**Kick-off: six-axis hybrid tripod robot**

Customers who assemble and finish large metal parts need one machine that presses in bushes, drills, deburrs and polishes. Their ordinary robot arms give way under the pressing force, and their presses can't reach round the work. We will build a floor-standing hybrid tripod robot: three powered struts place a three-axis wrist. It reaches out level, to parts that stand in front of it. We plan 40 a year.

What it must do:
- Press with 15 kN along the tool's axis, a second or two at a time.
- Take 3 kN sideways at the tool flange, the tool's weight included, for as long as a job lasts.
- Carry a payload of 60 kg.
- Move the flange over at least 1.6 m across and, straight ahead, 550 mm in depth. The level arm's axis lies 1.0 to 1.25 m above the floor.
- Point the tool 90 degrees off the arm's axis, and turn it 300 degrees each way about its own.
- Move the flange at 0.4 m/s and return to a point within 0.05 mm.
- Hold still when power fails. A fitter must then be able to free any one axis by hand.

What it must fit:
- Tool flange to ISO 9409-1-100-6-M8.
- The first tool presses through a 20 mm cross pin, 130 to 150 mm ahead of the flange.
- Four M24 floor anchors, on a base no larger than 1.0 x 0.9 m.
- At most 850 kg complete, without the control cabinet.
- The cabinet stands apart, runs on 400 V three-phase and connects through one size 24B multipole plug.
- Shop air comes at 6 bar in a 12 mm hose. The cell needs two switched air outlets at the robot's base.

It works indoors in a fenced cell, among dry chips and polishing dust.

---

**What 15 kN and 3 kN do to the machine**

1. **Two load cases.** Pressing loads the struts and the base. The side force loads the wrist and whatever keeps the arm straight. I put the arm's centre of swing 1,105 mm up. Level pressing then tips the machine with 15 x 1.105 = 16.6 kN m. The two front anchors, 835 mm from the base's rear edge, take 9.9 kN each before the weight helps.

**Keeping three struts from folding**

2. **A passive centre tube.** Three struts on ball joints don't fix the head's angles. Hinged struts could, but then the rods bend: 3 kN at the flange, 449 mm ahead of the ball joints, is 1,350 N m, or 165 MPa if one 50 x 38 mm rod carries it. The same moment in a 135 x 115 mm steel tube gives 12 MPa nominal. So the tube takes bending and torsion, and the struts only push and pull.

3. **Rails on the tube.** A keyed plain bush with 0.05 mm of play at 67 mm radius would let a flange that stands 166 mm off axis move 0.12 mm. Two size 20 rails with four carriages run in a sleeve instead. The wrist's 498 N m puts 3.9 kN on each rail, and each carriage is rated 17.8 kN. Shoulders in the tube and the sleeve carry this, not screws.

4. **Two struts above, one below.** A single upper strut would need a bridge over the gimbal. With two above, a U-shaped frame leaves the top open.

5. **Stroke and tilt.** The strut pivots lie on a 350 mm radius, the ball joints on 100 mm. Struts of 775 to 1,375 mm give √(1,375² − 250²) − √(775² − 250²) = 619 mm straight ahead. The gimbal tilts 35 degrees. At full yaw the longest strut stops the flange 1,635 mm out, so 938 mm to each side.

**Struts**

6. **Drive.** A 20 N m servo on a 32 x 10 ball screw gives 20 x 2π / 0.01 x 0.9 = 11.3 kN, and 18.1 kN at its 32 N m peak. At 3,000 rpm it runs 500 mm/s. The screw's 47.1 kN rating gives (47.1 / 11.3)³ x 10 km = 724 km at full rated force. The rod is chromed C45. The slimmest column is the screw: taken as 28 mm at its root and 750 mm long, it buckles at π² x 210,000 x 30,200 / 750² = 111 kN.

7. **Body.** The housing is an 80 mm square aluminium extrusion. Two broached slots guide an acetal ring that stops the rod from spinning, at 0.6 MPa on its flanks. Taper rollers in the yokes and preloaded ball joints leave no free play at the struts' joints.

**Turning the tool from 2 m away**

8. **Wrist motors at the tube's rear.** Three 92 mm motors don't fit between ball joints on a 100 mm radius. Behind the gimbal they have room and help to balance the wrist. Three nested shafts carry the drive forward. Bearings between them stop whip at 3,200 rpm.

9. **Torque.** The 3 kN at 166 mm asks 498 N m of axes 4 and 5. A 4 N m motor, a 42:30 belt and a 160:1 strain wave unit give 896 N m before losses. I rate both axes at 530 N m, within the units' 630 and 586. Axis 6 has 185 N m at 100:1 and holds 60 kg up to 314 mm off its axis.

10. **Wrist bearings.** The bend body turns between the legs of a ductile iron fork. Pressing puts 15 x 71 / 110 = 9.7 kN on the 71822 bearing and 5.3 kN on the 71816, against 31.9 and 14.6 kN.

**A frame that our mill can't take**

11. **Cast steel U with 20 mm walls.** A plate weldment would put long seams next to three bearing seats. At the peak strut force an upright sees 18.1 kN x 503 mm = 9.1 kN m, or 16 MPa, so stiffness rules. The casting is too big for our mill. Three pad rings, faced to suit each casting, are welded on and ground with the bores. Shelves and foot flange are milled loose and ground after welding.

**Stopping safely**

12. The controller stops at 35 degrees of tilt, and the stop circuit cuts the drives at 36. In pitch and yaw rubber blocks follow, and no metal meets before 42. Each motor has a spring-applied brake, and six buttons on the base each lift one.

**How the pieces are made**
- Sand casting: frame, head, yokes, gimbal ring, sleeve, fork, bend body, covers. At 40 a year patterns suffice; walls need draft and seats need stock.
- Laser cutting, bending and welding: the S235 pedestal.
- Turning, then grinding where a fit needs it: stubs, pins, short shafts, bearing holders.
- Milling from plate and bar: drive case, motor plate, pillow blocks.
- Extrusion, then broaching: strut housings.

**Bought**
- Servos, ball screws, strain wave units, mitre gears, belts, couplings, rails, bearings, seals, ball joints, air unit, valves and plugs.

**Cables and hoses**
- Motor cables hang in free loops and lie in bights on the floor, which pay out as the arm swings.
- Power, signal, hybrid and switch plugs don't mate with each other. All end on one plate with the cabinet's socket and two air outlets.

**Order of assembly**
1. Weld, grind and fit out the pedestal.
2. Weld and grind the frame; nut it to the pedestal on two dowels.
3. Build the stubs into their seats on the bench; bolt on seats and yokes.
4. Build the tube: steady, head, rear ring, rails, sleeve, gimbal ring, pillow blocks.
5. Fit shafts, axis 4 unit, fork, bend body, then the rear drive.
6. Lower the tube onto the shelves' dowels.
7. Slide each finished strut through its yoke and fit its two pins. It comes out the same way for service.
8. Plug in, test brakes and stops, and zero each axis with a pin.

**Check against the brief**
- Pressing 15 kN: in line with the arm, an estimated 8.9 kN on the worst strut, within its rating. With the tool 6 degrees off it is 14.6 kN, under the peak and so for short presses only. Beyond that **missed**: the controller lowers the force. Only a far heavier arm would cure that, so the buyer must say up to what tool angle 15 kN is needed. The thrust capacity of the reducers, the ball joints and the struts' thrust bearings is to be tested.
- Side force 3 kN: the wrist has 530 N m for 498. The axis 4 bearing sees 3 x 340 = 1,020 of its 1,127 N m, which leaves little for the wrist's own weight. Neither is shown until that weight is added to both sums. The worst strut needs an estimated 15.5 kN, over its rating: **missed** for continuous work there. That takes 15.5 x 10 / (2π x 0.9) = 27.4 N m. The strut motors must give 31 N m continuously, an eighth more because the force is estimated, which costs mass and bigger drives.
- Payload 60 kg: met with its centre up to 300 mm from the flange's centre; that asks at most 589 x 0.3 = 177 N m of axis 6 and 589 x 0.466 = 274 N m of axes 4 and 5.
- Space: met, 619 mm deep and 1.87 m across; axis at 1,105 mm.
- Tool angles: met, 105 and 360 degrees.
- Speed: met while the tool swings with the arm, 0.5 / √(1 + (350 / 1,183)²) = 0.48 m/s in the worst direction. **Missed** where the tool must keep its angle with the wrist within about 11 degrees of straight: axis 4 would have to turn faster than its 120 degrees/s, so the tool slows. Faster motors don't cure this at dead straight, so the buyer must say whether the tool may slow there.
- Repeatability: to be tested. Belts and mitre gears in the wrist are the doubt. So is heat: 6 degrees of warming lengthen 750 mm of screw by 0.05 mm, unseen by the motors' encoders. That drift must be worked out and the controller must correct it.
- Power failure: holding is met; a strut brake holds 32 N m, and 15.5 kN turns its screw back with 15.5 x 10 x 0.9 / 2π = 22.2 N m. The wrist brakes hold 4.5 x 1.4 x 160 = 1,008 N m on axes 4 and 5 for 498, and 630 on axis 6 for 177. Hand release is **missed** when the mains fail: the buttons need the cabinet's 24 V, which stays on only when the drives alone are cut. The cabinet must get a battery that feeds the buttons. A freed strut lets the arm sink, so a sign beside them must say to prop it first.
- Flange, cabinet plug: the flange is met, with six M8 on a 100 mm circle round a 63 mm bore. One size 24B socket is drawn, but a pin list must still show that it has poles for 18 motor phases, brakes, encoders, switches and valves.
- Air: **missed**. There are two outlets, but one 5/2 valve switches them in turn, so one is always live. Two normally closed 3/2 valves must replace it, each with its own output from the cabinet, which the stop circuit cuts so that no air tool runs on. The inlet is met: its 12 mm hose ends in a 10 bar quick coupling plug, for which the shop's hose needs the matching socket.
- First tool: met, with the eye for its 20 mm pin 139 mm ahead; the pin itself isn't in the model yet. It bears only 530 / 0.305 = 1.7 kN sideways there.
- Base: met, 880 x 780 mm with four M24 anchors. With the arm as drawn, the cables lie up to about 560 mm behind it and 130 mm beside it. Those of the wrist motors trail further as the arm draws back or swings, and all need their floor kept clear. A removable rail, outside the reach of motors and cables, must keep people from tripping over them.
- Mass: met by estimate, 750 kg of the 850 allowed. The heavier strut motors must be added once chosen.
- Chips and dust: to be tested. Joints are sealed or booted, but the rails lie open on the tube and must get covers or scrapers.
- Making: the welding jigs must hold ground faces flat within 0.4 mm, which is tight and untried. A trial frame must prove it, or the faces need more stock to grind off.

**Live air, loose cables and weak strut motors**

The model that follows has none of these changes yet. The valves, rail, battery, strut motors, dust covers, pin list, open sums and tests hold up its release, and so do the buyer's answers on pressing angle and speed.

design.py (build123d, millimetres) builds the pieces and their assembly, and ends with product, the parts list, where each made piece names the folder of its shop programs. Its other words: bodies: what moves as one, the first standing still; joins: how the copies of a body hold; joints: a tree, each at 0 in the pose drawn; stops: copies that meet at the end of a range; loops: pins that close a linkage; couples: gears, screws, belts and cables; cables: drawn only; order: each copy with the way it comes from, and how far; show: about six seconds of the product at work; stands: false if it is held, hung or bolted down; mounted: what a wall, door or bench holds; yearly: how many are made in a year; spec: the ratings, loads, sizes and flows of such a product; drives: what moves each axis; tools: tool points with their payload. Part 1 of 6:

FILE: design.py
"""Six-axis hybrid tripod robot: three screw struts, a sliding centre tube in a gimbal, and a three-axis wrist."""

import functools
import math
from collections import defaultdict

from build123d import *


# ---------------------------------------------------------------- skeleton and pose
GIMBAL_Z = 1105  # gimbal centre above the floor
PIVOT_R = 350  # strut pivots round the gimbal
BALL_R = 100  # ball joints round the tube
BALL_BACK = 18  # ball centres behind the head's face
STRUT_ANGLES = (60, -60, 180)  # from the top, toward the near side: near, far and lower strut
STRUT_MIN, STRUT_MAX, OVERTRAVEL = 775, 1375, 10  # pivot to ball as the controller allows, and the way from there to the buffers
REACH = 1108
PITCH_DOWN, YAW = 7.6, 7.7
TILT_MAX = 35  # the tube from straight ahead, as the controller allows
TILT_TRIP = TILT_MAX + 1  # where the drives are cut; no metal meets before 42
ROLL, BEND, SPIN = 38, 6, -38
ROLL_RANGE, BEND_RANGE, SPIN_RANGE = 270, 105, 360
PRESS_FORCE, SIDE_FORCE = 15000, 3000  # N at the tool
FIT = 0.04  # off a spigot that locates
TIGHT = 0.02  # what a drawn needle cup stands over its size, a side
SLIP = 0.02  # off a ground journal that slides in, g6
SNUG = 0.01  # on the shafts and in the seats of small bearings, m5 and N7
SEATED = 0.03  # off the seats of large bearings and those in aluminium, N7
CENTRED = 0.01  # play of the ground spigots that centre the strain wave set of axis 5, H6 on h5
LEAD_IN = 0.6  # chamfer at the mouth of a milled seat
EDGE_BREAK = 0.4  # off the cut edges that a hand meets
STOCK = 4  # on machined faces of castings
SKIN = 0.4  # on the faces of welded plates, ground off after welding
DRAFT = 1.5

# ---------------------------------------------------------------- fasteners
PITCH = {3: 0.5, 4: 0.7, 5: 0.8, 6: 1, 8: 1.25, 10: 1.5, 12: 1.75, 16: 2, 20: 2.5}
CLEAR = {3: 3.4, 4: 4.5, 5: 5.5, 6: 6.6, 8: 9, 10: 11, 12: 13.5, 16: 17.5}
HEAD_D = {3: 5.5, 4: 7, 5: 8.5, 6: 10, 8: 13, 10: 16, 12: 18, 16: 24}
SINK_D = {4: 8, 5: 10, 6: 11, 8: 15, 12: 20, 16: 26}
SOCKET = {3: 2.5, 4: 3, 5: 4, 6: 5, 8: 6, 10: 8, 12: 10, 16: 14}
CONE_D = 13.44  # head of a countersunk M6, ISO 10642
FINE, RELIEF, RELIEF_DEPTH = 1.5, 3, 1.2  # pitch of all fine threads, and the groove behind them
KEY_W, KEY_L, KEY_DEPTH, KEY_ROOM = 4, 10, 2.5, 1.8  # parallel keys of the wrist drive
PLUG_HOLE, PLUG_SEAT = 20, 26
SOCKET_L, SOCKET_THREAD_L = 18, 8
ELBOW, ELBOW_KNEE, ELBOW_L = 45, 22, 44  # angled plugs of the wrist motors
CONNECTORS = {"Motor": (23, 60, 20), "Signal": (17, 50, 16), "Hybrid": (23, 60, 20), "Sensor": (12, 42, 16)}  # coupling thread, plug's length, panel thread
CABLE_D = {"Motor": 12, "Signal": 9, "Hybrid": 12, "Sensor": 4}
CLIP_SCREW_AT, BAND_W, BAND_T, LINER_T = {8: 12, 9: 12.5, 12: 14, 20: 18, 25: 20.5}, 12, 0.8, 1.5  # P-clips by the bundle that they hold: from its axis to their M5 screw
MASTER_D = 5  # reamed holes that a ground pin goes through when an axis stands at zero

# ---------------------------------------------------------------- pedestal
PED_TOP, TOP_T = 450, 22
PED_FRONT, PED_REAR, PED_HALF, PED_CHAMFER = 380, -125, 298, 180
PED_WALL, PED_BEND_R, PED_PLATE, PED_LIP = 8, 12, 20, 3
FLOOR_X0, FLOOR_X1, FLOOR_HALF, ANCHOR_IN = -200, 680, 390, 45
WINDOW_Y0, WINDOW_Y1, WINDOW_Z0, WINDOW_Z1 = -65, 185, 150, 410
GUSSET_L, GUSSET_H, GUSSET_Y = 190, 295, 280
DUCT_D, DUCT_WALL, DUCT_L, DUCT_Y, DUCT_Z = 70, 4, 210, 150, 85
PANEL_T, PANEL_LAP = 6, 24
GLAND_THREAD, GLAND_X, GLAND_Y, GLAND_H = 12, 100, -30, 22
VALVE_Y, VALVE_Z, VALVE_PITCH = 40, 300, 90
AIR_X, AIR_Z, AIR_PITCH = 215, 325, 110
HATCH_W, HATCH_H, HATCH_X, HATCH_Z, HATCH_R = 170, 350, 215, 235, 10  # opening behind the connector plate: in the far side, out of the lower motor's swing
FLOOR_CLIP_X, FLOOR_CLIP_Y, FLOOR_CLIP_PITCH = -90, 200, 50  # clips that hold the cables' loops off their plugs
SOCKET_PITCH, SOCKET_Y, SENSOR_XS, SENSOR_Y = 52, 70, (-48, -72), -24
BUTTON_D, BUTTON_THREAD, BUTTON_IN, BUTTON_PITCH, BUTTON_Y = 12, 0.75, 18, 26, 158  # brake release buttons
MULTIPOLE_Y, MULTIPOLE_PITCH, MULTIPOLE_IN = -147, 130, 18
UNION_THREAD, UNION_XS, UNION_OUT, UNION_IN, OUTLET_ROW = 22, (26, 72), 22, 26, -7  # air outlets
EARTH_X, EARTH_TOP_ANGLE, EARTH_TOP_R, EARTH_ANGLE, EARTH_FOOT_R, LUG_T, LUG_L, LUG_D = -26, 100, 235, 180, 175, 1.7, 18, 5.5
LOCK_D, LOCK_T = 9.9, 1.6  # DIN 7980 washers of the earth screws
BOARD_W, BOARD_H, BOARD_T, BOARD_Y, BOARD_IN, STANDOFF = 140, 84, 1.6, -78, 5, 12
TERMINAL_Y, TERMINAL_H, INLET_X, OUTLET_XS = 32, 12, 52, (-50, -34, -18, 18, 34, 50)  # plugs on the brake board
RELEASE_X, DRIVES_X = -34, 23

# ---------------------------------------------------------------- frame, from the gimbal centre
FOOT_X, FOOT_R, FOOT_TOP_R, FOOT_Z = 85, 120, 62, -630
FLANGE_R, FLANGE_T, FLANGE_BOLT_R, FLANGE_VENT, FOOT_STUD_L = 195, 25, 165, 45, 65
FOOT_DOWEL, FOOT_DOWEL_L, STUB_WAY = 12, 30, 84
LIFT_THREAD, LIFT_L = 20, 32  # for two swivel eyes
PIVOT_Y = PIVOT_R * math.sin(math.radians(STRUT_ANGLES[0]))
YOKE_RISE = 150  # pivot above its pad on the frame
UPRIGHT_TOP = PIVOT_R / 2 - YOKE_RISE
SADDLE_TOP = -PIVOT_R - YOKE_RISE
UPRIGHT_IN, UPRIGHT_OUT, UPRIGHT_REAR, UPRIGHT_FRONT, UPRIGHT_CHAMFER = 250, 372, -70, 135, 68
KNEE_OUT, KNEE_IN, SADDLE_HALF = -363, -328, 84
SOLE_HALF, SOLE_REAR, SOLE_FRONT = 80, -35, 178
CHEEK_IN, CHEEK_Z = 234, -150  # the uprights are wider round the stubs
SHELF_IN, SHELF_TOP, SHELF_T, RIB_T, RIB_H = 162, -45, 22, 25, 70  # under the gimbal
FRAME_WALL, FRAME_EDGE, FRAME_DRAFT, CORE_TOP = 20, 10, 1.2, -100
SEAT_D, SEAT_FLANGE, SEAT_TOP, SEAT_FACE, SEAT_BOLT_R, SEAT_PROUD = 100, 128, -1, -14, 57, 8  # flanged bearing seats, from their pads
SEAT_FLAT, SEAT_FLAT_WALL, SEAT_BORE_END, SEAT_ROOM, SEAT_ROOM_END = 148, 14, -105, 106, -150  # their places in the casting
SEAT_PAD_T, SEAT_PAD_BORE = 8, 102  # rings under the seats, each faced up to 4 thicker or thinner to suit the casting, which no mill here takes

# ---------------------------------------------------------------- yokes and trunnions
STUB_D, STUB_BRG, STUB_BRG_T, UPPER_BRG_AT, LOWER_BRG_AT = 55, 90, 23, -34, -103  # 32011 bearings back to back, and the shoulders of their cups
STUB_FLANGE, STUB_COLLAR, STUB_SEAL_W, STUB_FILLET, STUB_PILOT, STUB_PILOT_L = 100, 65, 10, 1.5, 36, 6
STUB_NUT_D, STUB_NUT_L, STUB_BOLT_X, STUB_BOLT_Y = 80, 13, 24, 31  # the nut sets the bearings' preload
PIN_SHIM = 1  # picked by thickness, to set the preload of the taper rollers
YOKE_W, YOKE_TOP, YOKE_BOTTOM, YOKE_FLOOR, YOKE_FALL, YOKE_CHAMFER = 75, 38, -135, -82, 34, 26
YOKE_GRIP = 16  # under the heads of its screws, which lie below the floor
CUSHION_L, CUSHION_W, LOWER_CUSHION_AT, UPPER_CUSHION_AT, RING_CUSHION_AT = 20, 26, 13, 35, 29  # rubber blocks that end an overrun of the tilt, and their places down the slopes
PIN_D, PIN_IN, PIN_SCREW_SEAT, PIN_BRG, PIN_BRG_T, PIN_SEAL = 30, 3, 20, 55, 17, 47  # 32006 bearings
LEG_GAP, LEG_T, PIN_BRG_AT, SEAL_W, SEAL_AT, SEAL_LIP = 2, 30, 11.5, 7, 3.5, 40
LEG_OUT = LEG_GAP + LEG_T
PLATE_R, PLATE_T, PLATE_PILOT, PLATE_PILOT_L, PLATE_BOLT_R = 37.5, 12, 36, 4, 30

# ---------------------------------------------------------------- strut, z from its pivot toward the head
HOUSING_W, HOUSING_R, HOUSING_BORE, HOUSING_Z0, HOUSING_Z1 = 80, 10, 64, -265, 600
PIN_SEAT = HOUSING_W / 2 + PLATE_T
SLOT_W, SLOT_R = 36, 36  # two slots keep the rod from turning
TIE = 31  # corner screws
GREASE_Z = 390
GREASE_WAY = 4  # through guide ring and piston to the screw; it meets the nipple at 1255 mm of strut length
GREASE_IN, LUG_WAY = 15, 3  # it lies so far behind the piston's collar, and a groove there feeds the lugs' flanks
BREATHER_THREAD, BREATHER_Z, VENT_Z = 10, -225, -31
NOSE_D, NOSE_FLANGE, NOSE_L, NOSE_SPIGOT = 76, 12, 80, 15
BUSH_D, BUSH_L, WIPER_D, WIPER_L, WIPER_IN = 55, 40, 66, 11, 4
BLOCK_L, BLOCK_D, BLOCK_NECK, BLOCK_SQUARE, BLOCK_FLANGE, BLOCK_FLANGE_W, BLOCK_SPIGOT = 135, 126, 22, 86, 14, 118, 10
BLOCK_SQUARE_R = 12
BLOCK_ROOM, BLOCK_PLUG_Z = 100, -78
THRUST_D, THRUST_L, THRUST_BOLT_R, THRUST_AT = 75, 28, 29, -19
SCREW_D, LEAD, SCREW_L, JOURNAL_D, JOURNAL_L, SCREW_END_D, SCREW_END_L, TIP_L = 32, 10, 834, 25, 44, 20, 29, 22
LOCKNUT_D, LOCKNUT_L, COUPLING_D, COUPLING_L, COUPLING_AT, COUPLING_SCREW_OFF = 38, 14, 66, 64, -64, 21
NUT_D, NUT_L, NUT_NOSE, ROD_THREAD = 58, 90, 22, 48
PISTON_D, PISTON_L, PISTON_COLLAR, GUIDE_L, GUIDE_PLAY, LUG_PLAY, GUIDE_FLAT = 56, 100, 35, 58, 0.35, 0.2, 24.5  # the acetal ring takes up most of its play when it is warm
GUIDE_PIN_D, GUIDE_PIN_L, GUIDE_PIN_AT, LUG_R = 6, 14, 7, SLOT_R - 0.5
BUFFER_T = 15
PISTON_BACK = STRUT_MAX + OVERTRAVEL - (HOUSING_Z1 - NOSE_SPIGOT - BUFFER_T)  # piston's front face behind the ball
ROD_D, ROD_BORE, ROD_IN, ROD_END_THREAD, ROD_END_IN, ROD_END_L, STUD_BACK = 50, 38, 28, 42, 22, 22, 30
ROD_PLAY, CHROME = 0.03, 0.02  # the plated rod is f7, for its ISO 3547 bush
ROD_GROUND = ROD_D - ROD_PLAY - 2 * CHROME
ROD_L = PISTON_BACK + ROD_IN - STUD_BACK - ROD_END_L
BALL_D, BALL_THREAD, BALL_THREAD_L, BALL_SOCKET_D = 30, 20, 20, 44
ROD_END_D, ROD_END_FLATS, FLATS_L, STUD_HEXAGON = 56, 50, 12, 7  # flats for spanners
BOOT_D, BOOT_FRONT, BOOT_BACK = 62, 7, 16
TIP_BUSH_L = 16
SERVO_W, SERVO_L, SERVO_PILOT, SERVO_BOLT_R, SERVO_SHAFT, SERVO_SHAFT_L, SERVO_FLANGE = 115, 200, 110, 65, 24, 40, 12
SERVO_BRAKE_L, SERVO_ENCODER_L, SERVO_PLUG_X, SERVO_PLUG_Y, SERVO_PLUG_Z = 45, 35, -78, 16, -150
LEAD_CLIP_Z, LEAD_CLIP_Y = -110, 24  # where the tilt switches' leads cross the near strut
RATING_L, RATING_W, RATING_T, RATING_Z = 80, 46, 0.8, -105  # a motor's rating plates
COVER_W, COVER_L, COVER_WALL, COVER_BOLT_R, COVER_SEAT_D, COVER_STOCK = 112, 86, 5, 25, 70, 2

# ---------------------------------------------------------------- gimbal, z along the tube and x up
SLEEVE_L, SLEEVE_R, SLEEVE_BORE_R, SLEEVE_PAD = 130, 86, 73, 100
RING_W, RING_HALF, RING_IN_HALF, RING_R, RING_IN_R, RING_FLARE = 75, 160, 122, 80, 50, 18
PILLOW_L, PILLOW_R, PILLOW_EAR, PILLOW_BOLT = 124, 38, 22, 49
PILLOW_DOWEL, PILLOW_DOWEL_L, PILLOW_DOWEL_X = 10, 24, 28
SWITCH_D, SWITCH_L, SWITCH_GAP, SWITCH_R = 8, 45, 1.5, 36  # tilt switches
TRIP_D, TRIP_DEPTH, TRIP_ANGLE = 12, 4, TILT_TRIP + 8  # a switch loses sight of metal 8 degrees before the middle of these
RAIL_ANGLES = (45, -45)
RAIL_W, RAIL_H, RAIL_L, RAIL_PITCH, RAIL_SEAT = 20, 17.5, 790, 60, 63.5  # profile rail 20
CARRIAGE_W, CARRIAGE_H, CARRIAGE_L, CARRIAGE_BLOCK, CARRIAGE_GAP, CARRIAGE_BOLT_X, CARRIAGE_BOLT_Y, CARRIAGE_AT = 44, 30, 77.5, 50.5, 4.6, 18, 16, 39
RAIL_GROOVE, CARRIAGE_SLOT, CARRIAGE_SHOULDER = RAIL_W + SLIP, CARRIAGE_W + SLIP, 9  # rails and carriages lie between two shoulders, which take the torque about the tube
CARRIAGE_SEAT = RAIL_SEAT + CARRIAGE_H
CARRIAGE_SHIM = 0.5  # picked from 0.2 to 0.8 for the gap measured over each carriage, so that neither rail strains the other
CARRIAGE_FLOOR = CARRIAGE_SEAT + CARRIAGE_SHIM
CARRIAGE_SCREW_SEAT = CARRIAGE_SEAT + 7
STOP_D, STOP_L, STOP_R, STOP_SUNK = 20, 20, 84, 16

# ---------------------------------------------------------------- centre tube and head, z from the head's rear face
TUBE_D, TUBE_BORE, TUBE_L = 135, 115, 1450
TUBE_RING_T, TUBE_RING_IN, TUBE_RING_PILOT, TUBE_RING_BOLT_R = 12, 18, 74, 46
CASE_Z = -TUBE_L - TUBE_RING_T
REAR_STOP_Z = CASE_Z + STOP_L - STOP_SUNK
RAIL_Z = REAR_STOP_Z + 1 + RAIL_L / 2
FRONT_STOP_Z = RAIL_Z + RAIL_L / 2 + 3 + STOP_D / 2
GROOVE_END = FRONT_STOP_Z + 22
STEADY_W, STEADY_PLAY, STEADY_BRG, STEADY_BRG_W = 24, 0.1, 52, 7  # 6808 bearings at both ends of the roll shaft and in its middle
REAR_FLOAT = 0.3  # the rear one slides in its seat, and stands so far off its shoulder
TUBE_PLUG_Z, TUBE_PLUG_ANGLE = -34, 105
HEAD_L, HEAD_R, HEAD_REAR_R, HEAD_PARTING, HEAD_SPIGOT, HEAD_BORE, HEAD_STEP, HEAD_SWING = 91, 99, 74, 25, 18, 96, 38, 132
LUG_ROWS = ((-STOCK, 100, 28), (HEAD_PARTING, 97, 32), (84, 76, 22))  # z, distance from the axis, radius
HOLLOW_D, HOLLOW_BODY, HOLLOW_FLANGE, HOLLOW_BOLT_R, HOLLOW_DEPTH, HOLLOW_OUT = 195, 160, 16, 90, 44, 32  # hollow strain wave unit 45
HOLLOW_OUT_D, HOLLOW_OUT_R, HOLLOW_IN_D, HOLLOW_IN_R, HOLLOW_IN_Z, HOLLOW_SHAFT, HOLLOW_BORE = 134, 50, 70, 30.5, -52, 62, 52
BRIGHT_R, BRIGHT_L, ROLL_MASTER_R = HOLLOW_D / 2, 28, 86
HUB_L, HUB_FLANGE, HUB_BORE = 34, 6, 30
ROLL_COUPLING_D, ROLL_COUPLING_L, ROLL_COUPLING_AT, COUPLING_HUB = 82, 72, 27, 21
CLAMP_SCREW_OFF, BELL_WINDOW_L = 29, 46  # the coupling's clamp screws from its axis, and the slot that a key reaches them through
COLLAR_D, COLLAR_L = 44, 12  # between the roll shaft's end bearings and its coupling and pulley
BELL_BORE, BELL_FLANGE_D, BELL_FLANGE_T, BELL_BOLT_R = 86, 120, 4, 54  # holds the front one in line with the reducer
FRICTION_SHIM = 0.2

BELT_PITCH, DRIVE_BELT_L, DRIVE_BELT_W, PITCH_LINE = 5, 350, 15, 0.57  # HTD 5M
WHEEL_TEETH, PINION_TEETH, WHEEL_W, WHEEL_RIM, PINION_HUB, GROOVE_W, GROOVE_DEPTH = 42, 30, 17, 1, 8, 3.2, 2.2
WHEEL_GAP, WHEEL_LIP, WHEEL_LIP_BORE, PULLER_R = 1.5, 2, 21, 25.5  # the bend pulley's lip seats on its shaft's end; each pulley has two threads for a puller
WHEEL_R, PINION_R = (teeth * BELT_PITCH / (2 * math.pi) - PITCH_LINE for teeth in (WHEEL_TEETH, PINION_TEETH))
BELT_RUNS = DRIVE_BELT_L - BELT_PITCH * (WHEEL_TEETH + PINION_TEETH) / 2
MOTOR_R = (BELT_RUNS + math.sqrt(BELT_RUNS**2 - 8 * (WHEEL_R - PINION_R) ** 2)) / 4
MOTOR_ANGLES = {4: 0, 5: 120, 6: -120}
WHEEL_AT = {axis: -14 - (axis - 4) * (WHEEL_W + WHEEL_GAP) for axis in MOTOR_ANGLES}  # front faces, from the case's front
SHAFT_D = {4: 40, 5: 25, 6: 12}
SHAFT_BORE = {4: 32, 5: 18, 6: 0}  # honed tube, H8, as it is sold
NEEDLE_D, KEY_LIFT = {4: 33, 5: 19}, {4: 0, 5: 0.5, 6: 0}  # short seats that are ground in its ends; the bend shaft's keyways are shallower over them
NEEDLES = {4: (20, 18, 10), 5: (12, 14, 10)}  # bearings in the ends of a shaft: width, and how far they lie in from its rear and front
STEADIES = {4: (1, 1.5), 5: (2, 1)}  # sealed bearings between them, so that the next shaft can't whip at 3200 rpm: how many, and the wall of their spacers
THIN_BRG_W, SPACER_PLAY = 4, 0.12
SPACER_GAP = 0.35  # at each end of an aluminium spacer, for it to grow into
CLIP_GROOVE_W = 1.1  # for a DIN 471 circlip, the spin pulley's shoulder
CASE_L, CASE_FLOOR, CASE_PLATE, CASE_LOBE, CASE_ROOM_R = 70, 12, 12, 96, 52
WRIST_SERVO_W, WRIST_SERVO_L, WRIST_SERVO_PILOT, WRIST_SERVO_BOLT_R, WRIST_SERVO_SHAFT, WRIST_SERVO_SHAFT_L = 92, 160, 80, 50, 19, 60
WRIST_SERVO_FLANGE, WRIST_SERVO_PLUG_Z = 10, -140
MOTOR_SHIFT, CASE_WINDOW = 0.8, 32  # an eccentric shifts each motor so far each way; its belt is led onto the pulley and felt through a window
REDUCTION = {4: 160, 5: 160, 6: 100}

# ---------------------------------------------------------------- wrist, from its centre: y is axis 5, z the nose
WRIST_Z = 265
FORK_R, FORK_IN, FORK_OUT, FORK_BASE, FORK_NECK_R, FORK_NECK_Z, FORK_FLARE = 74.5, 79, 103, -125, 93, -128, 1.05
FORK_SEAT = HEAD_L + HOLLOW_OUT + FRICTION_SHIM - WRIST_Z  # bears on the output of axis 4
FORK_REAR = FORK_SEAT - FRICTION_SHIM - 3
FORK_FLAT_Z, FORK_FLAT_R, FORK_SCREW_Z = -81.5, 11, -131
FORK_BOLT_ANGLES = (-30, 0, 30, 150, 180, 210)
WRIST_HALF, WRIST_COVER_WALL, WRIST_COVER_STOCK = 135, 7, 3
COVER_SCREWS, COVER_SCREW_SEAT = ((0, 64), (54, -62), (-54, -62)), 122  # x, z
FORK_VENT_Y, FORK_VENT_Z = -94, -70  # a breather under one leg
CROSS_Z, HUMP_R, BELT_FLOOR, BELT_ROOM = -109, 27, 85, 45
CARTRIDGE_D, CARTRIDGE_IN, CARTRIDGE_OUT, CARTRIDGE_SCREW_Y = 42, 34, 84, 55
SMALL_BRG_D, SMALL_BRG_W, SLIM_BRG_D, SLIM_BRG_W = 28, 8, 24, 6  # 6001 and 6901 bearings
CUP_D, CUP_FRONT, CUP_BRG, CUP_BRG_AT = 44, 23, 37, 60  # behind the mitres' apex
CUP_FLANGE_D, CUP_FLANGE_T = 76, 3  # caught between the fork and the output of axis 4
SHORT_D, SHORT_IN, SHORT_OUT, SHORT_PIN, SHORT_KEY, SHORT_COLLAR_D, SHORT_COLLAR_L = 12, 10, 102, 28, 94, 16, 3
PULLEY_TEETH, ROLLER_TEETH, BELT_W, BELT_BACK, PULLEY_L, PULLEY_AT, PULLEY_RIM = 24, 20, 16, 1.5, 18.5, 86, 2.5  # AT5
BELT_AT, COVER_WAY, COVER_WAY_DEPTH = 96, 42, 2.5  # the middle of a leg belt, and the room for its edge in the cover
IDLER_GROOVE_W = 1.3  # for a DIN 472 circlip
PULLEY_R, ROLLER_R = (teeth * BELT_PITCH / (2 * math.pi) - 0.6 for teeth in (PULLEY_TEETH, ROLLER_TEETH))
ROLLER_X, ROLLER_Z = 13, -70  # a toothed idler inside each leg belt takes up its 2 mm of slack
ECCENTRIC, ECCENTRIC_D, ECCENTRIC_FOOT, ECCENTRIC_PIN = 2.5, 15, 8, 2.5
BIG_MITRE, SMALL_MITRE = (1.5, 24, 6), (1.25, 20, 5)  # module, teeth, face
MITRE_BACK, MITRE_SEAT, MITRE_SCREW_AT, MITRE_HUB = 34, 47, 53, 18
HOLLOW_MITRE_BORE, HOLLOW_MITRE_HUB, HOLLOW_MITRE_FLAT = 19, 28, 13  # the bore leaves a rim of 1.2 tooth depths at the toe
MITRE_SLEEVE_D, MITRE_SLEEVE_FRONT, SLEEVE_KEYWAY = 36, 24, 16.2  # the sleeve that joins that gear to the bend shaft
FLAT_D, FLAT_FLANGE, FLAT_BODY, FLAT_L, FLAT_OUT_D, FLAT_BOLT_R, FLAT_OUT_R = 136, 20, 112, 52, 96, 62.5, 40  # flat strain wave unit 40
BARREL_HALF, NOSE_R, NOSE_Z, NOSE_FLOOR, BEND_MASTER_R = 78, 73.5, 136, 80, 63
# Strain wave component set 40 of axis 5, high-torque cup type, and what holds it; distances are outward along the axis on the far side
WEB_IN, WEB_OUT, WEB_HOLE = 14, 28, 32
FLEX_D, FLEX_WALL, FLEX_L, FLEX_BOSS_D, FLEX_BOSS_T, FLEX_BOLT_R, CLAMP_T = 101, 0.6, 45.6, 64, 5.6, 25, 6
SPLINE_D, SPLINE_W, SPLINE_BOLT_R, SPLINE_HOLDER_D, SPLINE_LIP, SPLINE_SCREW_SEAT = 135, 17, 60, 139, 3, 94
SPLINE_OUT = WEB_OUT + FLEX_L
MAIN_D, MAIN_OD, MAIN_W, MAIN_AT = 110, 140, 16, 31  # 71822 angular contact bearing
TAIL_BRG_AT, WAVE_KEY_AT, INPUT_D, INPUT_FLANGE_D, INPUT_FLANGE_T, INPUT_BOLT_R = 43, 62, 44, 66, 2.5, 28
WAVE_PLAY = 0.2  # off the input shaft's collar: the wave generator has 0.4 of end play between the shoulders of its two bearings
SUPPORT_D, SUPPORT_OD, SUPPORT_W, SUPPORT_AT = 80, 100, 10, 66  # 71816 on the near side, back to back with it
CARRIER_D, CARRIER_PILOT, CARRIER_SEAT, CARRIER_BOLT_R = 110, 84, 89, 48
CARRIER_SHIM = 0.5  # picked 0.05 under the measured gap, so that the fork's legs preload the two bearings with about 1.5 kN
NOSE_CARTRIDGE_D, NOSE_CARTRIDGE_FLANGE, NOSE_CARTRIDGE_SEAT, NOSE_CARTRIDGE_OUT, NOSE_CARTRIDGE_BOLT_R = 36, 56, 71.5, 75.5, 23
SPIN_MASTER_D, SPIN_MASTER_Z, SPOT_FACE_D, SPOT_FACE_DEPTH = 3, 149, 5, 3  # a spot face lets the drill start square in the black ring's chamfer
BLACK_D, BLACK_L, BLACK_IN, BLACK_TIGHT, FLANGE_SEAL = 141, 16, 8, 0.09, (100, 120, 12)
TOOL_D, TOOL_BOLT_R, TOOL_PILOT, TOOL_PILOT_L, TOOL_FACE = 125, 50, 63, 6, 166  # ISO 9409-1-100-6-M8
TOOL_PLATE_T, TOOL_W, TOOL_L, TOOL_EYE, TOOL_EYE_R, TOOL_EYE_D, TOOL_BOLT = 14, 56, 82, 125, 28, 20, 14
TOOL_DOWEL_D, TOOL_DOWEL_IN = 8, 12  # the dowel stands lower than the plate's spigot, which centres first
TOOL_SLOT_W, TOOL_SLOT_L = TOOL_DOWEL_D + SLIP, 10  # the plate takes it in a radial slot, so that it only clocks the tool

UP = (Align.CENTER, Align.CENTER, Align.MIN)
DOWN = (Align.CENTER, Align.CENTER, Align.MAX)
FLIP = Rot(180, 0, 0)
FAR = 2000


# ================================================================ sketches and features
def polar(r, angle):
    return r * math.cos(math.radians(angle)), r * math.sin(math.radians(angle))


def counterclockwise(points):
    area = sum(a[0] * b[1] - b[0] * a[1] for a, b in zip(points, points[1:] + points[:1]))
    return points if area > 0 else points[::-1]


def chamfered(points):
    """Corners (r, z), or (r, z, chamfer), as plain points."""
    out = []
    for before, here, after in zip(points[-1:] + points[:-1], points, points[1:] + points[:1]):
        if len(here) == 2:
            out.append(here)
            continue
        for other in (before, after):
            share = here[2] / math.dist(here[:2], other[:2])
            out.append((here[0] + (other[0] - here[0]) * share, here[1] + (other[1] - here[1]) * share))
    return out


def half_section(points):
    """The sketch that is revolved about z."""
    with BuildSketch(Plane.XZ) as sketch:
        Polygon(*counterclockwise(chamfered(points)), align=None)
    return sketch.sketch


def ring_section(bore, outside, z0, z1, edge=0.3):
    return [(bore / 2, z0, edge), (outside / 2, z0, edge), (outside / 2, z1, edge), (bore / 2, z1, edge)]


def relief(d, shoulder):
    """The groove between a thread and the shoulder above it."""
    return [(d / 2, shoulder - RELIEF), (d / 2 - RELIEF_DEPTH, shoulder - RELIEF), (d / 2 - RELIEF_DEPTH, shoulder)]


def outline(points, plane=Plane.XY):
    """A sketch through corners (x, y), or (x, y, radius)."""
    with BuildSketch(plane) as sketch:
        Polygon(*counterclockwise([p[:2] for p in points]), align=None)
        for x, y, radius in (p for p in points if len(p) == 3):
            fillet(sketch.vertices().sort_by_distance((x, y, 0))[0], radius)
    return sketch.sketch


def loop_round(wheels, off=0):
    """The face inside a belt that runs round wheels (x, y, radius), listed counterclockwise."""
    wheels = [(Vector(x, y), r + off) for x, y, r in wheels]
    pairs = list(zip(wheels, wheels[1:] + wheels[:1]))
    normals = [math.degrees(math.atan2((b - a).Y, (b - a).X) - math.acos((ra - rb) / (b - a).length)) for (a, ra), (b, rb) in pairs]
    with BuildSketch() as loop:
        with BuildLine():
            for ((a, ra), (b, rb)), before, after in zip(pairs, normals[-1:] + normals[:-1], normals):
                CenterArc(a, ra, before, (after - before) % 360)
                Line(a + Vector(polar(ra, after)), b + Vector(polar(rb, after)))
        make_face()
    return loop.sketch


def both_sides(half):
    """An outline's corners, mirrored across its second axis."""
    return half + [(-p[0], *p[1:]) for p in half[::-1] if p[0]]


def facing(point, normal, x_dir=None):
    return Plane(point, x_dir=x_dir, z_dir=normal).location


def bolt_circle(radius, count, z=0, start=0, turn=Location()):
    return [Pos(*polar(radius, start + 360 * k / count), z) * turn for k in range(count)]


def grid(half_x, half_y, z=0, turn=Location()):
    return [Pos(sx * half_x, sy * half_y, z) * turn for sx in (1, -1) for sy in (1, -1)]


def sideways(side):
    """Turns z toward +y or -y, and keeps x."""
    return Rot(-90 * side, 0, 0)


def radial(angle, radius, z):
    """A place on a round face, looking outward."""
    return facing((*polar(radius, angle), z), (*polar(1, angle), 0), (0, 0, 1))


def holes(places, d, depth, above=0):
    with Locations(*[place * Pos(0, 0, above) for place in places]):
        Cylinder(d / 2, depth + above, align=DOWN, mode=Mode.SUBTRACT)


def lead_in(places, d):
    with Locations(*places):
        Cone(d / 2 - LEAD_IN, d / 2 + LEAD_IN, 2 * LEAD_IN, align=DOWN, mode=Mode.SUBTRACT)


def bored(places, d, depth, above=0):
    """Seats with a lead-in."""
    holes(places, d, depth, above)
    lead_in(places, d)


def tapped(places, m, depth, pitch=None, above=0):
    """Blind threads, drilled two pitches deeper."""
    pitch = pitch or PITCH[m]
    holes(places, m, depth, above)
    holes(places, m - pitch, depth + 2 * pitch)


def counterbored(seats, m, grip, above):
    """Holes for cap screws, from the faces that their heads bear on."""
    holes(seats, CLEAR[m], grip)
    holes(seats, SINK_D[m], 0, above)


def keyway(places, length=KEY_L):
    with BuildSketch(*places) as slot:
        SlotOverall(length, KEY_W)
    extrude(slot.sketch, KEY_DEPTH, both=True, mode=Mode.SUBTRACT)


def hub_keyway(width, to):
    Box(to, width, FAR, align=(Align.MIN, Align.CENTER, Align.CENTER), mode=Mode.SUBTRACT)


def thread(male, d, pitch, place, length):
    """A thread that runs down from a place."""
    return {"male": male, "d": d, "pitch": pitch, "from": spot(place), "to": spot(place, (0, 0, -length))}


def spot(place, point=(0, 0, 0)):
    return [round(v, 4) for v in (place * Pos(*point)).position]


def way(place, direction=(0, 0, 1)):
    return [round(v, 6) for v in ((place * Pos(*direction)).position - place.position).normalized()]


def clip_threads(clips):
    """Under the screws of P-clips, each (size, place)."""
    return [place * Pos(CLIP_SCREW_AT[size], 0) for size, place in clips]


def end_edges(part, axis):
    ends = part.faces().filter_by(axis).group_by(axis)
    return [edge for face in ends[0] + ends[-1] for edge in face.edges()]


# ================================================================ pedestal
WALL_H = PED_TOP - PED_LIP - PED_PLATE
FLANGE_BOLTS = bolt_circle(FLANGE_BOLT_R, 8, start=22.5)
FOOT_DOWELS = bolt_circle(FLANGE_BOLT_R, 2, start=90)
FOOT_ON_TOP = Pos(FOOT_X, 0, TOP_T)
WINDOW_Y, WINDOW_Z = (WINDOW_Y0 + WINDOW_Y1) / 2, (WINDOW_Z0 + WINDOW_Z1) / 2
WINDOW_W, WINDOW_H = WINDOW_Y1 - WINDOW_Y0, WINDOW_Z1 - WINDOW_Z0
PANEL_BOLTS = grid((WINDOW_W + PANEL_LAP) / 2, (WINDOW_H + PANEL_LAP) / 2)
HATCH_BOLTS = grid((HATCH_W + PANEL_LAP) / 2, HATCH_H / 2 - PANEL_LAP)
HATCH = facing((HATCH_X, PED_HALF, HATCH_Z), (0, 1, 0), (-1, 0, 0))
AIR_UNIT = facing((AIR_X, -PED_HALF, AIR_Z), (0, -1, 0), (1, 0, 0))
AIR_BOLTS = [Pos(side * AIR_PITCH / 2, 0) for side in (1, -1)]
VALVE_BOLTS = [Pos(0, side * VALVE_PITCH / 2) for side in (1, -1)]
VALVE_AT = Pos(VALVE_Y - WINDOW_Y, VALVE_Z - WINDOW_Z, PANEL_T)
SOCKET_SPOTS = [Pos(i * SOCKET_PITCH, SOCKET_Y + j * SOCKET_PITCH) for j in (1, 0, -1) for i in (-1, 0, 1)] + [Pos(x, SENSOR_Y) for x in SENSOR_XS]
SOCKET_KINDS = ["Signal", "Motor", "Signal", "Signal", "Motor", "Motor", "Hybrid", "Hybrid", "Hybrid", "Sensor", "Sensor"]
BUTTONS = [Pos((k - 2.5) * BUTTON_PITCH, BUTTON_Y, PANEL_T) for k in range(6)]
UNION_SPOTS = [Pos(x, OUTLET_ROW) for x in UNION_XS]
GLAND_AT = Pos(GLAND_X, GLAND_Y, PANEL_T)
PLATE_EARTH = Pos(EARTH_X, OUTLET_ROW, PANEL_T)
TOP_EARTH, FOOT_EARTH = FOOT_ON_TOP * Pos(*polar(EARTH_TOP_R, EARTH_TOP_ANGLE)), Pos(*polar(EARTH_FOOT_R, EARTH_ANGLE), FLANGE_T)
MULTIPOLE_BOLTS = [Pos(0, MULTIPOLE_Y) * place for place in grid(MULTIPOLE_PITCH / 2, 16)]
FLOOR_CLIPS = {kind: (size, Pos(FLOOR_CLIP_X, FLOOR_CLIP_Y + k * FLOOR_CLIP_PITCH, PED_PLATE) * Rot(0, 0, 90)) for k, (kind, size) in enumerate((("Hybrid", 25), ("Signal", 20), ("Motor", 25)))}
BOARD_BOLTS = [Pos(i * (BOARD_W / 2 - BOARD_IN), j * (BOARD_H / 2 - BOARD_IN)) for i in (-1, 0, 1) for j in (-1, 1)]


def pedestal_plan(inset, front):
    slant, radius = inset * math.tan(math.radians(22.5)), PED_BEND_R + PED_WALL - inset
    half = [(front, PED_HALF - inset), (PED_REAR + PED_CHAMFER + slant, PED_HALF - inset, radius), (PED_REAR + inset, PED_HALF - PED_CHAMFER - slant, radius)]
    return half + [(p[0], -p[1], *p[2:]) for p in half[::-1]]


def make_floor_plate():
    with BuildPart() as plate:
        with BuildSketch(Pos((FLOOR_X0 + FLOOR_X1) / 2, 0)):
            RectangleRounded(FLOOR_X1 - FLOOR_X0, 2 * FLOOR_HALF, 20)
            with GridLocations(FLOOR_X1 - FLOOR_X0 - 2 * ANCHOR_IN, 2 * (FLOOR_HALF - ANCHOR_IN), 2, 2):
                Circle(13, mode=Mode.SUBTRACT)  # for M24 anchors
        extrude(amount=PED_PLATE)
        holes([Pos((PED_FRONT + PED_REAR) / 2, 0, PED_PLATE)], 360, PED_PLATE)  # way in from below
        tapped(clip_threads(FLOOR_CLIPS.values()), 5, 11)
    return plate.part


def make_pedestal_shell():
    with BuildPart() as shell:
        extrude(outline(pedestal_plan(0, PED_FRONT - PED_WALL), Plane.XY.offset(PED_PLATE)), WALL_H)
        extrude(outline(pedestal_plan(PED_WALL, PED_FRONT)), PED_TOP, mode=Mode.SUBTRACT)
        with BuildSketch(HATCH):
            RectangleRounded(HATCH_W, HATCH_H, HATCH_R)
        extrude(amount=-PED_WALL, mode=Mode.SUBTRACT)
        holes([HATCH * bolt for bolt in HATCH_BOLTS] + [AIR_UNIT * bolt for bolt in AIR_BOLTS], 6, PED_WALL)
    return shell.part


def make_pedestal_front():
    """Lies flat: x across, y up from the floor, z forward."""
    with BuildPart() as front:
        with BuildSketch():
            with Locations((0, PED_PLATE + WALL_H / 2)):
                Rectangle(2 * PED_HALF, WALL_H)
            with Locations((WINDOW_Y, WINDOW_Z)):
                RectangleRounded(WINDOW_W, WINDOW_H, 15, mode=Mode.SUBTRACT)
            with Locations((DUCT_Y, DUCT_Z)):
                Circle(DUCT_D / 2 - DUCT_WALL, mode=Mode.SUBTRACT)
        extrude(amount=PED_WALL)
        holes([Pos(WINDOW_Y, WINDOW_Z, PED_WALL) * bolt for bolt in PANEL_BOLTS], 6, PED_WALL)
    return front.part


def make_pedestal_top():
    with BuildPart() as top:
        extrude(outline(pedestal_plan(PED_WALL, PED_FRONT - PED_WALL)), TOP_T)
        holes([FOOT_ON_TOP * bolt for bolt in FLANGE_BOLTS], 16, TOP_T)
        bored([FOOT_ON_TOP * dowel for dowel in FOOT_DOWELS], FOOT_DOWEL, TOP_T)
        tapped([TOP_EARTH], 6, 11)
    return top.part


@functools.cache
def make_gusset():
    with BuildPart() as gusset:
        extrude(outline([(0, 12), (12, 0), (GUSSET_L, 0), (GUSSET_L, GUSSET_H - GUSSET_L * 0.9, 10), (0, GUSSET_H)]), PED_WALL)
    return gusset.part


def make_duct():
    with BuildPart() as duct:
        with BuildSketch():
            Circle(DUCT_D / 2)
            Circle(DUCT_D / 2 - DUCT_WALL, mode=Mode.SUBTRACT)
        extrude(amount=DUCT_L)
    return duct.part


def make_valve_panel():
    with BuildPart() as panel:
        with BuildSketch():
            RectangleRounded(WINDOW_W + 2 * PANEL_LAP, WINDOW_H + 2 * PANEL_LAP, 6)
            with Locations(*PANEL_BOLTS):
                Circle(CLEAR[6] / 2, mode=Mode.SUBTRACT)
        extrude(amount=PANEL_T)
        holes([VALVE_AT * bolt for bolt in VALVE_BOLTS], 5, PANEL_T)
        holes([GLAND_AT], GLAND_THREAD, PANEL_T)
    return panel.part


def make_connector_plate():
    with BuildPart() as plate:
        with BuildSketch():
            RectangleRounded(HATCH_W + 2 * PANEL_LAP, HATCH_H + PANEL_LAP, 6)
            with Locations(*HATCH_BOLTS):
                Circle(CLEAR[6] / 2, mode=Mode.SUBTRACT)
            with Locations((0, MULTIPOLE_Y)):
                RectangleRounded(MULTIPOLE_PITCH - 18, 36, 3, mode=Mode.SUBTRACT)
        extrude(amount=PANEL_T)
        top = Pos(0, 0, PANEL_T)
        for place, kind in zip(SOCKET_SPOTS, SOCKET_KINDS):
            holes([top * place], CONNECTORS[kind][2], PANEL_T)
        holes(BUTTONS, BUTTON_D, PANEL_T)
        holes([top * place for place in UNION_SPOTS], UNION_THREAD, PANEL_T)
        holes([top * bolt for bolt in MULTIPOLE_BOLTS], 4, PANEL_T)
        holes([PLATE_EARTH], 6, PANEL_T)
        holes([Pos(0, BOARD_Y, PANEL_T) * bolt for bolt in BOARD_BOLTS], 3, PANEL_T)
    return plate.part


def make_brake_board():
    with BuildPart() as board:
        with BuildSketch():
            Rectangle(BOARD_W, BOARD_H)
            with Locations(*BOARD_BOLTS):
                Circle(1.6, mode=Mode.SUBTRACT)
        extrude(amount=BOARD_T)
    return board.part


# ================================================================ frame
STUB_PADS = [Pos(0, -PIVOT_Y, UPRIGHT_TOP), Pos(0, PIVOT_Y, UPRIGHT_TOP), Pos(0, 0, SADDLE_TOP)]
SEAT_FACES = [pad * Pos(0, 0, SEAT_FACE) for pad in STUB_PADS]
SEAT_FLATS = [face * Pos(0, 0, -SEAT_PAD_T) for face in SEAT_FACES]
SEAT_BOLTS = bolt_circle(SEAT_BOLT_R, 12, 0, start=15)
SEAT_SEATS = [Pos(0, 0, SEAT_TOP - 6.5) * bolt for bolt in SEAT_BOLTS]
LIFT_POINTS = [facing((UPRIGHT_FRONT - UPRIGHT_CHAMFER / 2, side * PIVOT_Y, UPRIGHT_TOP - SEAT_PROUD - UPRIGHT_CHAMFER / 2), (1, 0, 1)) for side in (1, -1)]
PILLOW_Y = RING_HALF + LEG_GAP + LEG_T / 2
SHELF_BOLTS = [Pos(side * PILLOW_BOLT, PILLOW_Y, SHELF_T) for side in (1, -1)]
SHELF_DOWELS = [Pos(side * PILLOW_DOWEL_X, PILLOW_Y, SHELF_T) for side in (1, -1)]
STUB_SEAT = [((STUB_BRG - SEATED) / 2, SEAT_TOP, 0.8), (SEAT_FLANGE / 2, SEAT_TOP, 1), (SEAT_FLANGE / 2, SEAT_FACE, 0.5), ((SEAT_D - FIT) / 2, SEAT_FACE), ((SEAT_D - FIT) / 2, LOWER_BRG_AT - STUB_BRG_T + 3, 1.5),
             ((STUB_BRG - SEATED) / 2, LOWER_BRG_AT - STUB_BRG_T + 3, 0.8), ((STUB_BRG - SEATED) / 2, LOWER_BRG_AT), (STUB_BRG / 2 - 4, LOWER_BRG_AT), (STUB_BRG / 2 - 4, UPPER_BRG_AT), ((STUB_BRG - SEATED) / 2, UPPER_BRG_AT)]


def cheek(x):
    """Where an upright's inner face lies, with its draft."""
    return CHEEK_IN + (FOOT_X - x) * math.tan(math.radians(FRAME_DRAFT))


def make_foot_flange():
    with BuildPart() as flange:
        Cylinder(FLANGE_R, FLANGE_T, align=UP)
        holes([Pos(0, 0, FLANGE_T) * bolt for bolt in FLANGE_BOLTS], CLEAR[16], FLANGE_T)
        holes([Pos(0, 0, FLANGE_T)], FLANGE_VENT, FLANGE_T)  # vents the frame
        holes([Pos(-FOOT_X, 0, FLANGE_T)], STUB_WAY, FLANGE_T)  # for the lower stub's nut
        bored([dowel * FLIP for dowel in FOOT_DOWELS], FOOT_DOWEL, FOOT_DOWEL_L / 2 + 2)
        with Locations(*[dowel * Pos(0, 0, FOOT_DOWEL_L / 2 + 2) for dowel in FOOT_DOWELS]):  # the drill's point
            Cone(FOOT_DOWEL / 2, 0, 0.3 * FOOT_DOWEL, align=UP, mode=Mode.SUBTRACT)
        tapped([FOOT_EARTH], 6, 11)
    return flange.part


def round_front_and_rear(part, radius):
    edges = [edge for face in part.faces() if abs(face.normal_at().X) > 0.5 for edge in face.edges()]
    fillet([edge for edge in edges if edges.count(edge) == 1 and edge.bounding_box().max.Z > FOOT_Z], radius)


@functools.cache
def frame_body():
    """The solid U as it is moulded, parted across the foot's centre."""
    top, saddle, sole = UPRIGHT_TOP - SEAT_PROUD, SADDLE_TOP - SEAT_PROUD, FOOT_Z - 6
    front_view = both_sides([(SOLE_HALF, sole), (UPRIGHT_OUT, KNEE_OUT, 30), (UPRIGHT_OUT, top, 14), (CHEEK_IN, top, 14), (CHEEK_IN, CHEEK_Z, 30), (UPRIGHT_IN, CHEEK_Z - 40, 30),
                             (UPRIGHT_IN, KNEE_IN, 40), (SADDLE_HALF, saddle, 30)])
    side_view = [(UPRIGHT_REAR, top + 20), (UPRIGHT_FRONT - UPRIGHT_CHAMFER - 20, top + 20), (UPRIGHT_FRONT, top - UPRIGHT_CHAMFER, 20), (UPRIGHT_FRONT, KNEE_IN - 15, 60),
                 (SOLE_FRONT, sole - 20), (SOLE_REAR, sole - 20), (UPRIGHT_REAR, KNEE_OUT, 60)]
    with BuildPart() as body:
        extrude(outline(front_view, Plane.YZ.offset(FOOT_X)), FOOT_X - UPRIGHT_REAR + 10, both=True, taper=FRAME_DRAFT)
        extrude(outline(side_view, Plane.XZ), UPRIGHT_OUT + 10, both=True, mode=Mode.INTERSECT)
        round_front_and_rear(body.part, FRAME_EDGE)
        with BuildSketch(Plane.XZ.shift_origin((FOOT_X, 0, 0))):  # foot
            Polygon((0, FOOT_Z - 5), (FOOT_R, FOOT_Z - 5), (FOOT_TOP_R, saddle - 8), (0, saddle - 2), align=None)
        revolve(axis=Axis((FOOT_X, 0, 0), (0, 0, 1)))
        with Locations((0, 0, sole)):  # round the lower stub
            Cylinder(SEAT_D / 2 + 16, saddle - sole - 3.5, align=UP)
        with Locations((0, 0, FOOT_Z)):
            Box(FAR, FAR, 50, align=DOWN, mode=Mode.SUBTRACT)
    return body.part

@functools.cache
def frame_room():
    """The hollow through both arms and the foot, and the cored holes for the bearing seats."""
    wall = FRAME_WALL
    front_view = both_sides([(SOLE_HALF - wall, FOOT_Z - 30), (SOLE_HALF - wall, FOOT_Z + 4, 20), (UPRIGHT_OUT - wall, KNEE_OUT + 9, 20), (UPRIGHT_OUT - wall, CORE_TOP, 15), (UPRIGHT_IN + wall, CORE_TOP, 15),
                             (UPRIGHT_IN + wall, KNEE_IN - 9, 50), (SADDLE_HALF + 8, SADDLE_TOP - SEAT_PROUD - wall, 40)])
    side_view = [(UPRIGHT_REAR + wall, 0), (UPRIGHT_FRONT - wall, 0), (UPRIGHT_FRONT - wall, KNEE_IN - 17, 80), (SOLE_FRONT - wall, FOOT_Z - 26), (SOLE_REAR + wall, FOOT_Z - 26), (UPRIGHT_REAR + wall, KNEE_OUT, 40)]
    with BuildPart() as room:
        extrude(outline(front_view, Plane.YZ), SOLE_FRONT, both=True)
        extrude(outline(side_view, Plane.XZ), UPRIGHT_OUT, both=True, mode=Mode.INTERSECT)
        round_front_and_rear(room.part, 8)
        with Locations(STUB_PADS[2]):
            Cylinder(SEAT_D / 2 + 16, FAR, mode=Mode.SUBTRACT)
        with BuildSketch(SEAT_FLATS[2]):  # the wall under the lower flat
            RectangleRounded(SEAT_FLAT + wall, SEAT_FLAT + wall, wall)
        extrude(amount=SEAT_FLAT_WALL, both=True, mode=Mode.SUBTRACT)
        with Locations(*STUB_PADS):
            Cylinder(SEAT_D / 2 - STOCK, -SEAT_BORE_END, align=DOWN)
        with Locations(*[pad * Pos(0, 0, SEAT_BORE_END) for pad in STUB_PADS]):
            Cylinder(SEAT_ROOM / 2, SEAT_BORE_END - SEAT_ROOM_END, align=DOWN)
    return room.part


@functools.cache
def frame_casting():
    with BuildPart() as casting:
        add(frame_body())
        add(frame_room(), mode=Mode.SUBTRACT)
        with BuildSketch(*SEAT_FLATS):  # flats that the core forms without draft
            RectangleRounded(SEAT_FLAT, SEAT_FLAT, 10)
        extrude(amount=SEAT_PAD_T - SEAT_FACE, mode=Mode.SUBTRACT)
    return casting.part


@functools.cache
def make_frame():
    with BuildPart() as frame:
        add(frame_casting())
        bored(SEAT_FLATS, SEAT_D, SEAT_FACE - SEAT_PAD_T - SEAT_BORE_END)
        tapped([flat * bolt for flat in SEAT_FLATS for bolt in SEAT_BOLTS], 6, 8)
        tapped(LIFT_POINTS, LIFT_THREAD, LIFT_L)
    return frame.part


@functools.cache
def make_seat_pad():
    with BuildPart() as pad:
        Cylinder(SEAT_FLANGE / 2, SEAT_PAD_T, align=DOWN)
        holes([Pos()], SEAT_PAD_BORE, SEAT_PAD_T)
        holes(SEAT_BOLTS, 6, SEAT_PAD_T)
    return pad.part


@functools.cache
def make_stub_seat():
    with BuildPart() as seat:
        revolve(half_section(STUB_SEAT), Axis.Z)
        counterbored(SEAT_SEATS, 6, 7, 7)
    return seat.part


@functools.cache
def make_shelf():
    half = PILLOW_L / 2
    with BuildPart() as shelf:
        extrude(outline([(half, SHELF_IN, 4), (half, cheek(half)), (-half, cheek(-half)), (-half, SHELF_IN, 4)]), SHELF_T)
        holes(SHELF_BOLTS, 12, SHELF_T)
        bored(SHELF_DOWELS, PILLOW_DOWEL, SHELF_T)
    return shelf.part


@functools.cache
def make_shelf_rib():
    length = cheek(RIB_T / 2) - SHELF_IN - 12
    with BuildPart() as rib:
        extrude(outline([(12, 0), (length, 0), (length, 12), (12, RIB_H), (0, RIB_H), (0, 12)]), RIB_T)
    return rib.part


# ================================================================ yokes and trunnions
STUB_TOP, STUB_SHOULDER, STUB_NUT_AT = YOKE_RISE + YOKE_BOTTOM, UPPER_BRG_AT + STUB_BRG_T, LOWER_BRG_AT - STUB_BRG_T
STUB_END = STUB_NUT_AT - STUB_NUT_L - 2
STUB = [(0, STUB_END), (STUB_D / 2, STUB_END, 1.2), *relief(STUB_D, STUB_NUT_AT + 2), ((STUB_D + SNUG) / 2, STUB_NUT_AT + 2, 0.5), ((STUB_D + SNUG) / 2, STUB_SHOULDER), (STUB_COLLAR / 2, STUB_SHOULDER, 1), (STUB_COLLAR / 2, 0),
        (STUB_FLANGE / 2, 0, 0.5), (STUB_FLANGE / 2, STUB_TOP, 1), ((STUB_PILOT - FIT) / 2, STUB_TOP), ((STUB_PILOT - FIT) / 2, STUB_TOP + STUB_PILOT_L, 0.8), (0, STUB_TOP + STUB_PILOT_L)]
STUB_BOLTS = grid(STUB_BOLT_X, STUB_BOLT_Y, STUB_TOP)
PIN_LAND = PIN_BRG_AT + PIN_BRG_T
PIN_TOP = LEG_OUT + 2.5
TRUNNION_PIN = [(CLEAR[12] / 2, -PIN_IN), ((PIN_D - SLIP) / 2, -PIN_IN, 0.5), ((PIN_D - SLIP) / 2, PIN_LAND + PIN_SHIM), (PIN_BRG / 2 - 0.4, PIN_LAND + PIN_SHIM, 0.3), (PIN_BRG / 2 - 0.4, PIN_TOP, 1),
                (SINK_D[12] / 2, PIN_TOP), (SINK_D[12] / 2, PIN_SCREW_SEAT), (CLEAR[12] / 2, PIN_SCREW_SEAT)]
TRUNNION_PLATE = [(0, -PLATE_PILOT_L), ((PLATE_PILOT - FIT) / 2, -PLATE_PILOT_L, 0.5), ((PLATE_PILOT - FIT) / 2, 0), (PLATE_R, 0, 0.5), (PLATE_R, PLATE_T, 0.8), (0, PLATE_T)]
PLATE_BOLTS = [Pos(*polar(PLATE_BOLT_R, angle)) for angle in (-30, 30, 150, 210)]
PLATE_SEATS = [Pos(0, 0, PLATE_T - 6.5) * bolt for bolt in PLATE_BOLTS]
YOKE_SEATS = grid(STUB_BOLT_X, STUB_BOLT_Y, YOKE_BOTTOM + YOKE_GRIP)
YOKE_SLOPE = math.degrees(math.atan2(YOKE_FALL, YOKE_W / 2))
YOKE_CUSHIONS = [Pos(0, 0, YOKE_FLOOR) * Rot(0, side * YOKE_SLOPE, 0) * Pos(side * down, 0)  # the upper struts come down on the front slope, the lower one on the rear
                 for side, down in ((1, UPPER_CUSHION_AT), (1, UPPER_CUSHION_AT), (-1, LOWER_CUSHION_AT))]


def trunnion_bores(seats):
    """Room for a seal and a taper roller bearing, from the faces that the pins seat on."""
    mouths = [seat * Pos(0, 0, LEG_OUT) for seat in seats]
    bored(mouths, PIN_BRG - SEATED, LEG_OUT - PIN_BRG_AT, above=1)
    bored([seat * Pos(0, 0, PIN_BRG_AT) for seat in seats], PIN_SEAL, PIN_BRG_AT - SEAL_AT)
    holes(mouths, SEAL_LIP, LEG_T + 1)


def pin_sockets(seats, wall):
    """A bored recess that locates a trunnion pin, and the thread for its screw."""
    bored(seats, PIN_D, PIN_IN)
    holes(seats, 12, wall)


@functools.cache
def make_stub():
    with BuildPart() as stub:
        revolve(half_section(STUB), Axis.Z)
        fillet(stub.edges().filter_by(GeomType.CIRCLE).filter_by_position(Axis.Z, STUB_SHOULDER - 0.01, STUB_SHOULDER + 0.01).sort_by(SortBy.RADIUS)[0], STUB_FILLET)
        holes(STUB_BOLTS, 12, STUB_TOP)
    return stub.part


@functools.cache
def make_trunnion_pin():
    with BuildPart() as pin:
        revolve(half_section(TRUNNION_PIN), Axis.Z)
    return pin.part


@functools.cache
def make_trunnion_plate():
    with BuildPart() as plate:
        revolve(half_section(TRUNNION_PLATE), Axis.Z)
        pin_sockets([Pos(0, 0, PLATE_T)], PLATE_T + PLATE_PILOT_L)
        counterbored(PLATE_SEATS, 6, PLATE_T, PLATE_T)
    return plate.part


@functools.cache
def yoke_body():
    """Its floor falls away to front and rear, where the strut tilts."""
    with BuildPart() as body:
        for side in (-1, 0, 1):
            draft = abs(side) * YOKE_W / 2 * math.tan(math.radians(DRAFT))
            inside, outside, bottom, top = PIN_SEAT + LEG_GAP + draft, PIN_SEAT + LEG_OUT - draft, YOKE_BOTTOM - STOCK + draft, YOKE_TOP - draft
            half = [(outside - YOKE_CHAMFER, bottom, 10), (outside, bottom + YOKE_CHAMFER, 10), (outside, top, 12), (inside, top, 7), (inside, YOKE_FLOOR - abs(side) * YOKE_FALL, 22)]
            add(outline(both_sides(half), Plane.YZ.offset(side * YOKE_W / 2)))
        loft(ruled=True)
        fillet(end_edges(body.part, Axis.X), 4)
    return body.part


@functools.cache
def make_yoke():
    with BuildPart() as yoke:
        add(yoke_body())
        with Locations((0, 0, YOKE_BOTTOM)):
            Box(FAR, FAR, 20, align=DOWN, mode=Mode.SUBTRACT)
        trunnion_bores([sideways(side) * Pos(0, 0, PIN_SEAT) for side in (1, -1)])
        bored([Pos(0, 0, YOKE_BOTTOM) * FLIP], STUB_PILOT, STUB_PILOT_L + 1)
        counterbored(YOKE_SEATS, 12, YOKE_GRIP, YOKE_FLOOR - YOKE_BOTTOM - YOKE_GRIP)
    return yoke.part


@functools.cache
def make_tilt_buffer():
    with BuildPart() as buffer:
        with BuildSketch():
            RectangleRounded(CUSHION_L, CUSHION_W, 2)
        extrude(amount=BUFFER_T)
    return buffer.part


# ================================================================ strut
TIES = grid(TIE, TIE)
NOSE_CAP = [(ROD_D / 2 + 1, -NOSE_SPIGOT, 0.5), (HOUSING_BORE / 2 - FIT, -NOSE_SPIGOT, 1), (HOUSING_BORE / 2 - FIT, 0), (53, 0), (53, NOSE_FLANGE), (NOSE_D / 2, NOSE_FLANGE), (NOSE_D / 2, NOSE_L, 1.5),
            (WIPER_D / 2, NOSE_L, 0.5), (WIPER_D / 2, NOSE_L - WIPER_IN), (BUSH_D / 2, NOSE_L - WIPER_IN, 0.8), (BUSH_D / 2, NOSE_L - WIPER_IN - BUSH_L - 1), (ROD_D / 2 + 1, NOSE_L - WIPER_IN - BUSH_L - 1)]
BEARING_BLOCK = [(SCREW_D / 2 + 6, BLOCK_SPIGOT, 0.5), (HOUSING_BORE / 2 - FIT, BLOCK_SPIGOT, 1), (HOUSING_BORE / 2 - FIT, 0), (57, 0), (57, -BLOCK_NECK), (BLOCK_D / 2, -BLOCK_NECK, 3),
                 (BLOCK_D / 2, BLOCK_FLANGE - BLOCK_L), (76, BLOCK_FLANGE - BLOCK_L, 0.5), (76, -BLOCK_L, 0.5), (SERVO_PILOT / 2, -BLOCK_L, 0.5), (SERVO_PILOT / 2, 4 - BLOCK_L), (BLOCK_ROOM / 2, 4 - BLOCK_L, 0.5),
                 (BLOCK_ROOM / 2, -BLOCK_NECK - 8), (BLOCK_ROOM / 2 - 0.5, -BLOCK_NECK - 7.5), (THRUST_D / 2, -BLOCK_NECK - 7.5, 0.5), (THRUST_D / 2, THRUST_AT), (SCREW_D / 2 + 6, THRUST_AT)]
BLOCK_SEATS = grid(TIE, TIE, -BLOCK_NECK - 7.5, FLIP)
THRUST_BOLTS = bolt_circle(THRUST_BOLT_R, 4, turn=FLIP)
SERVO_BOLTS = bolt_circle(SERVO_BOLT_R, 4, start=45, turn=FLIP)
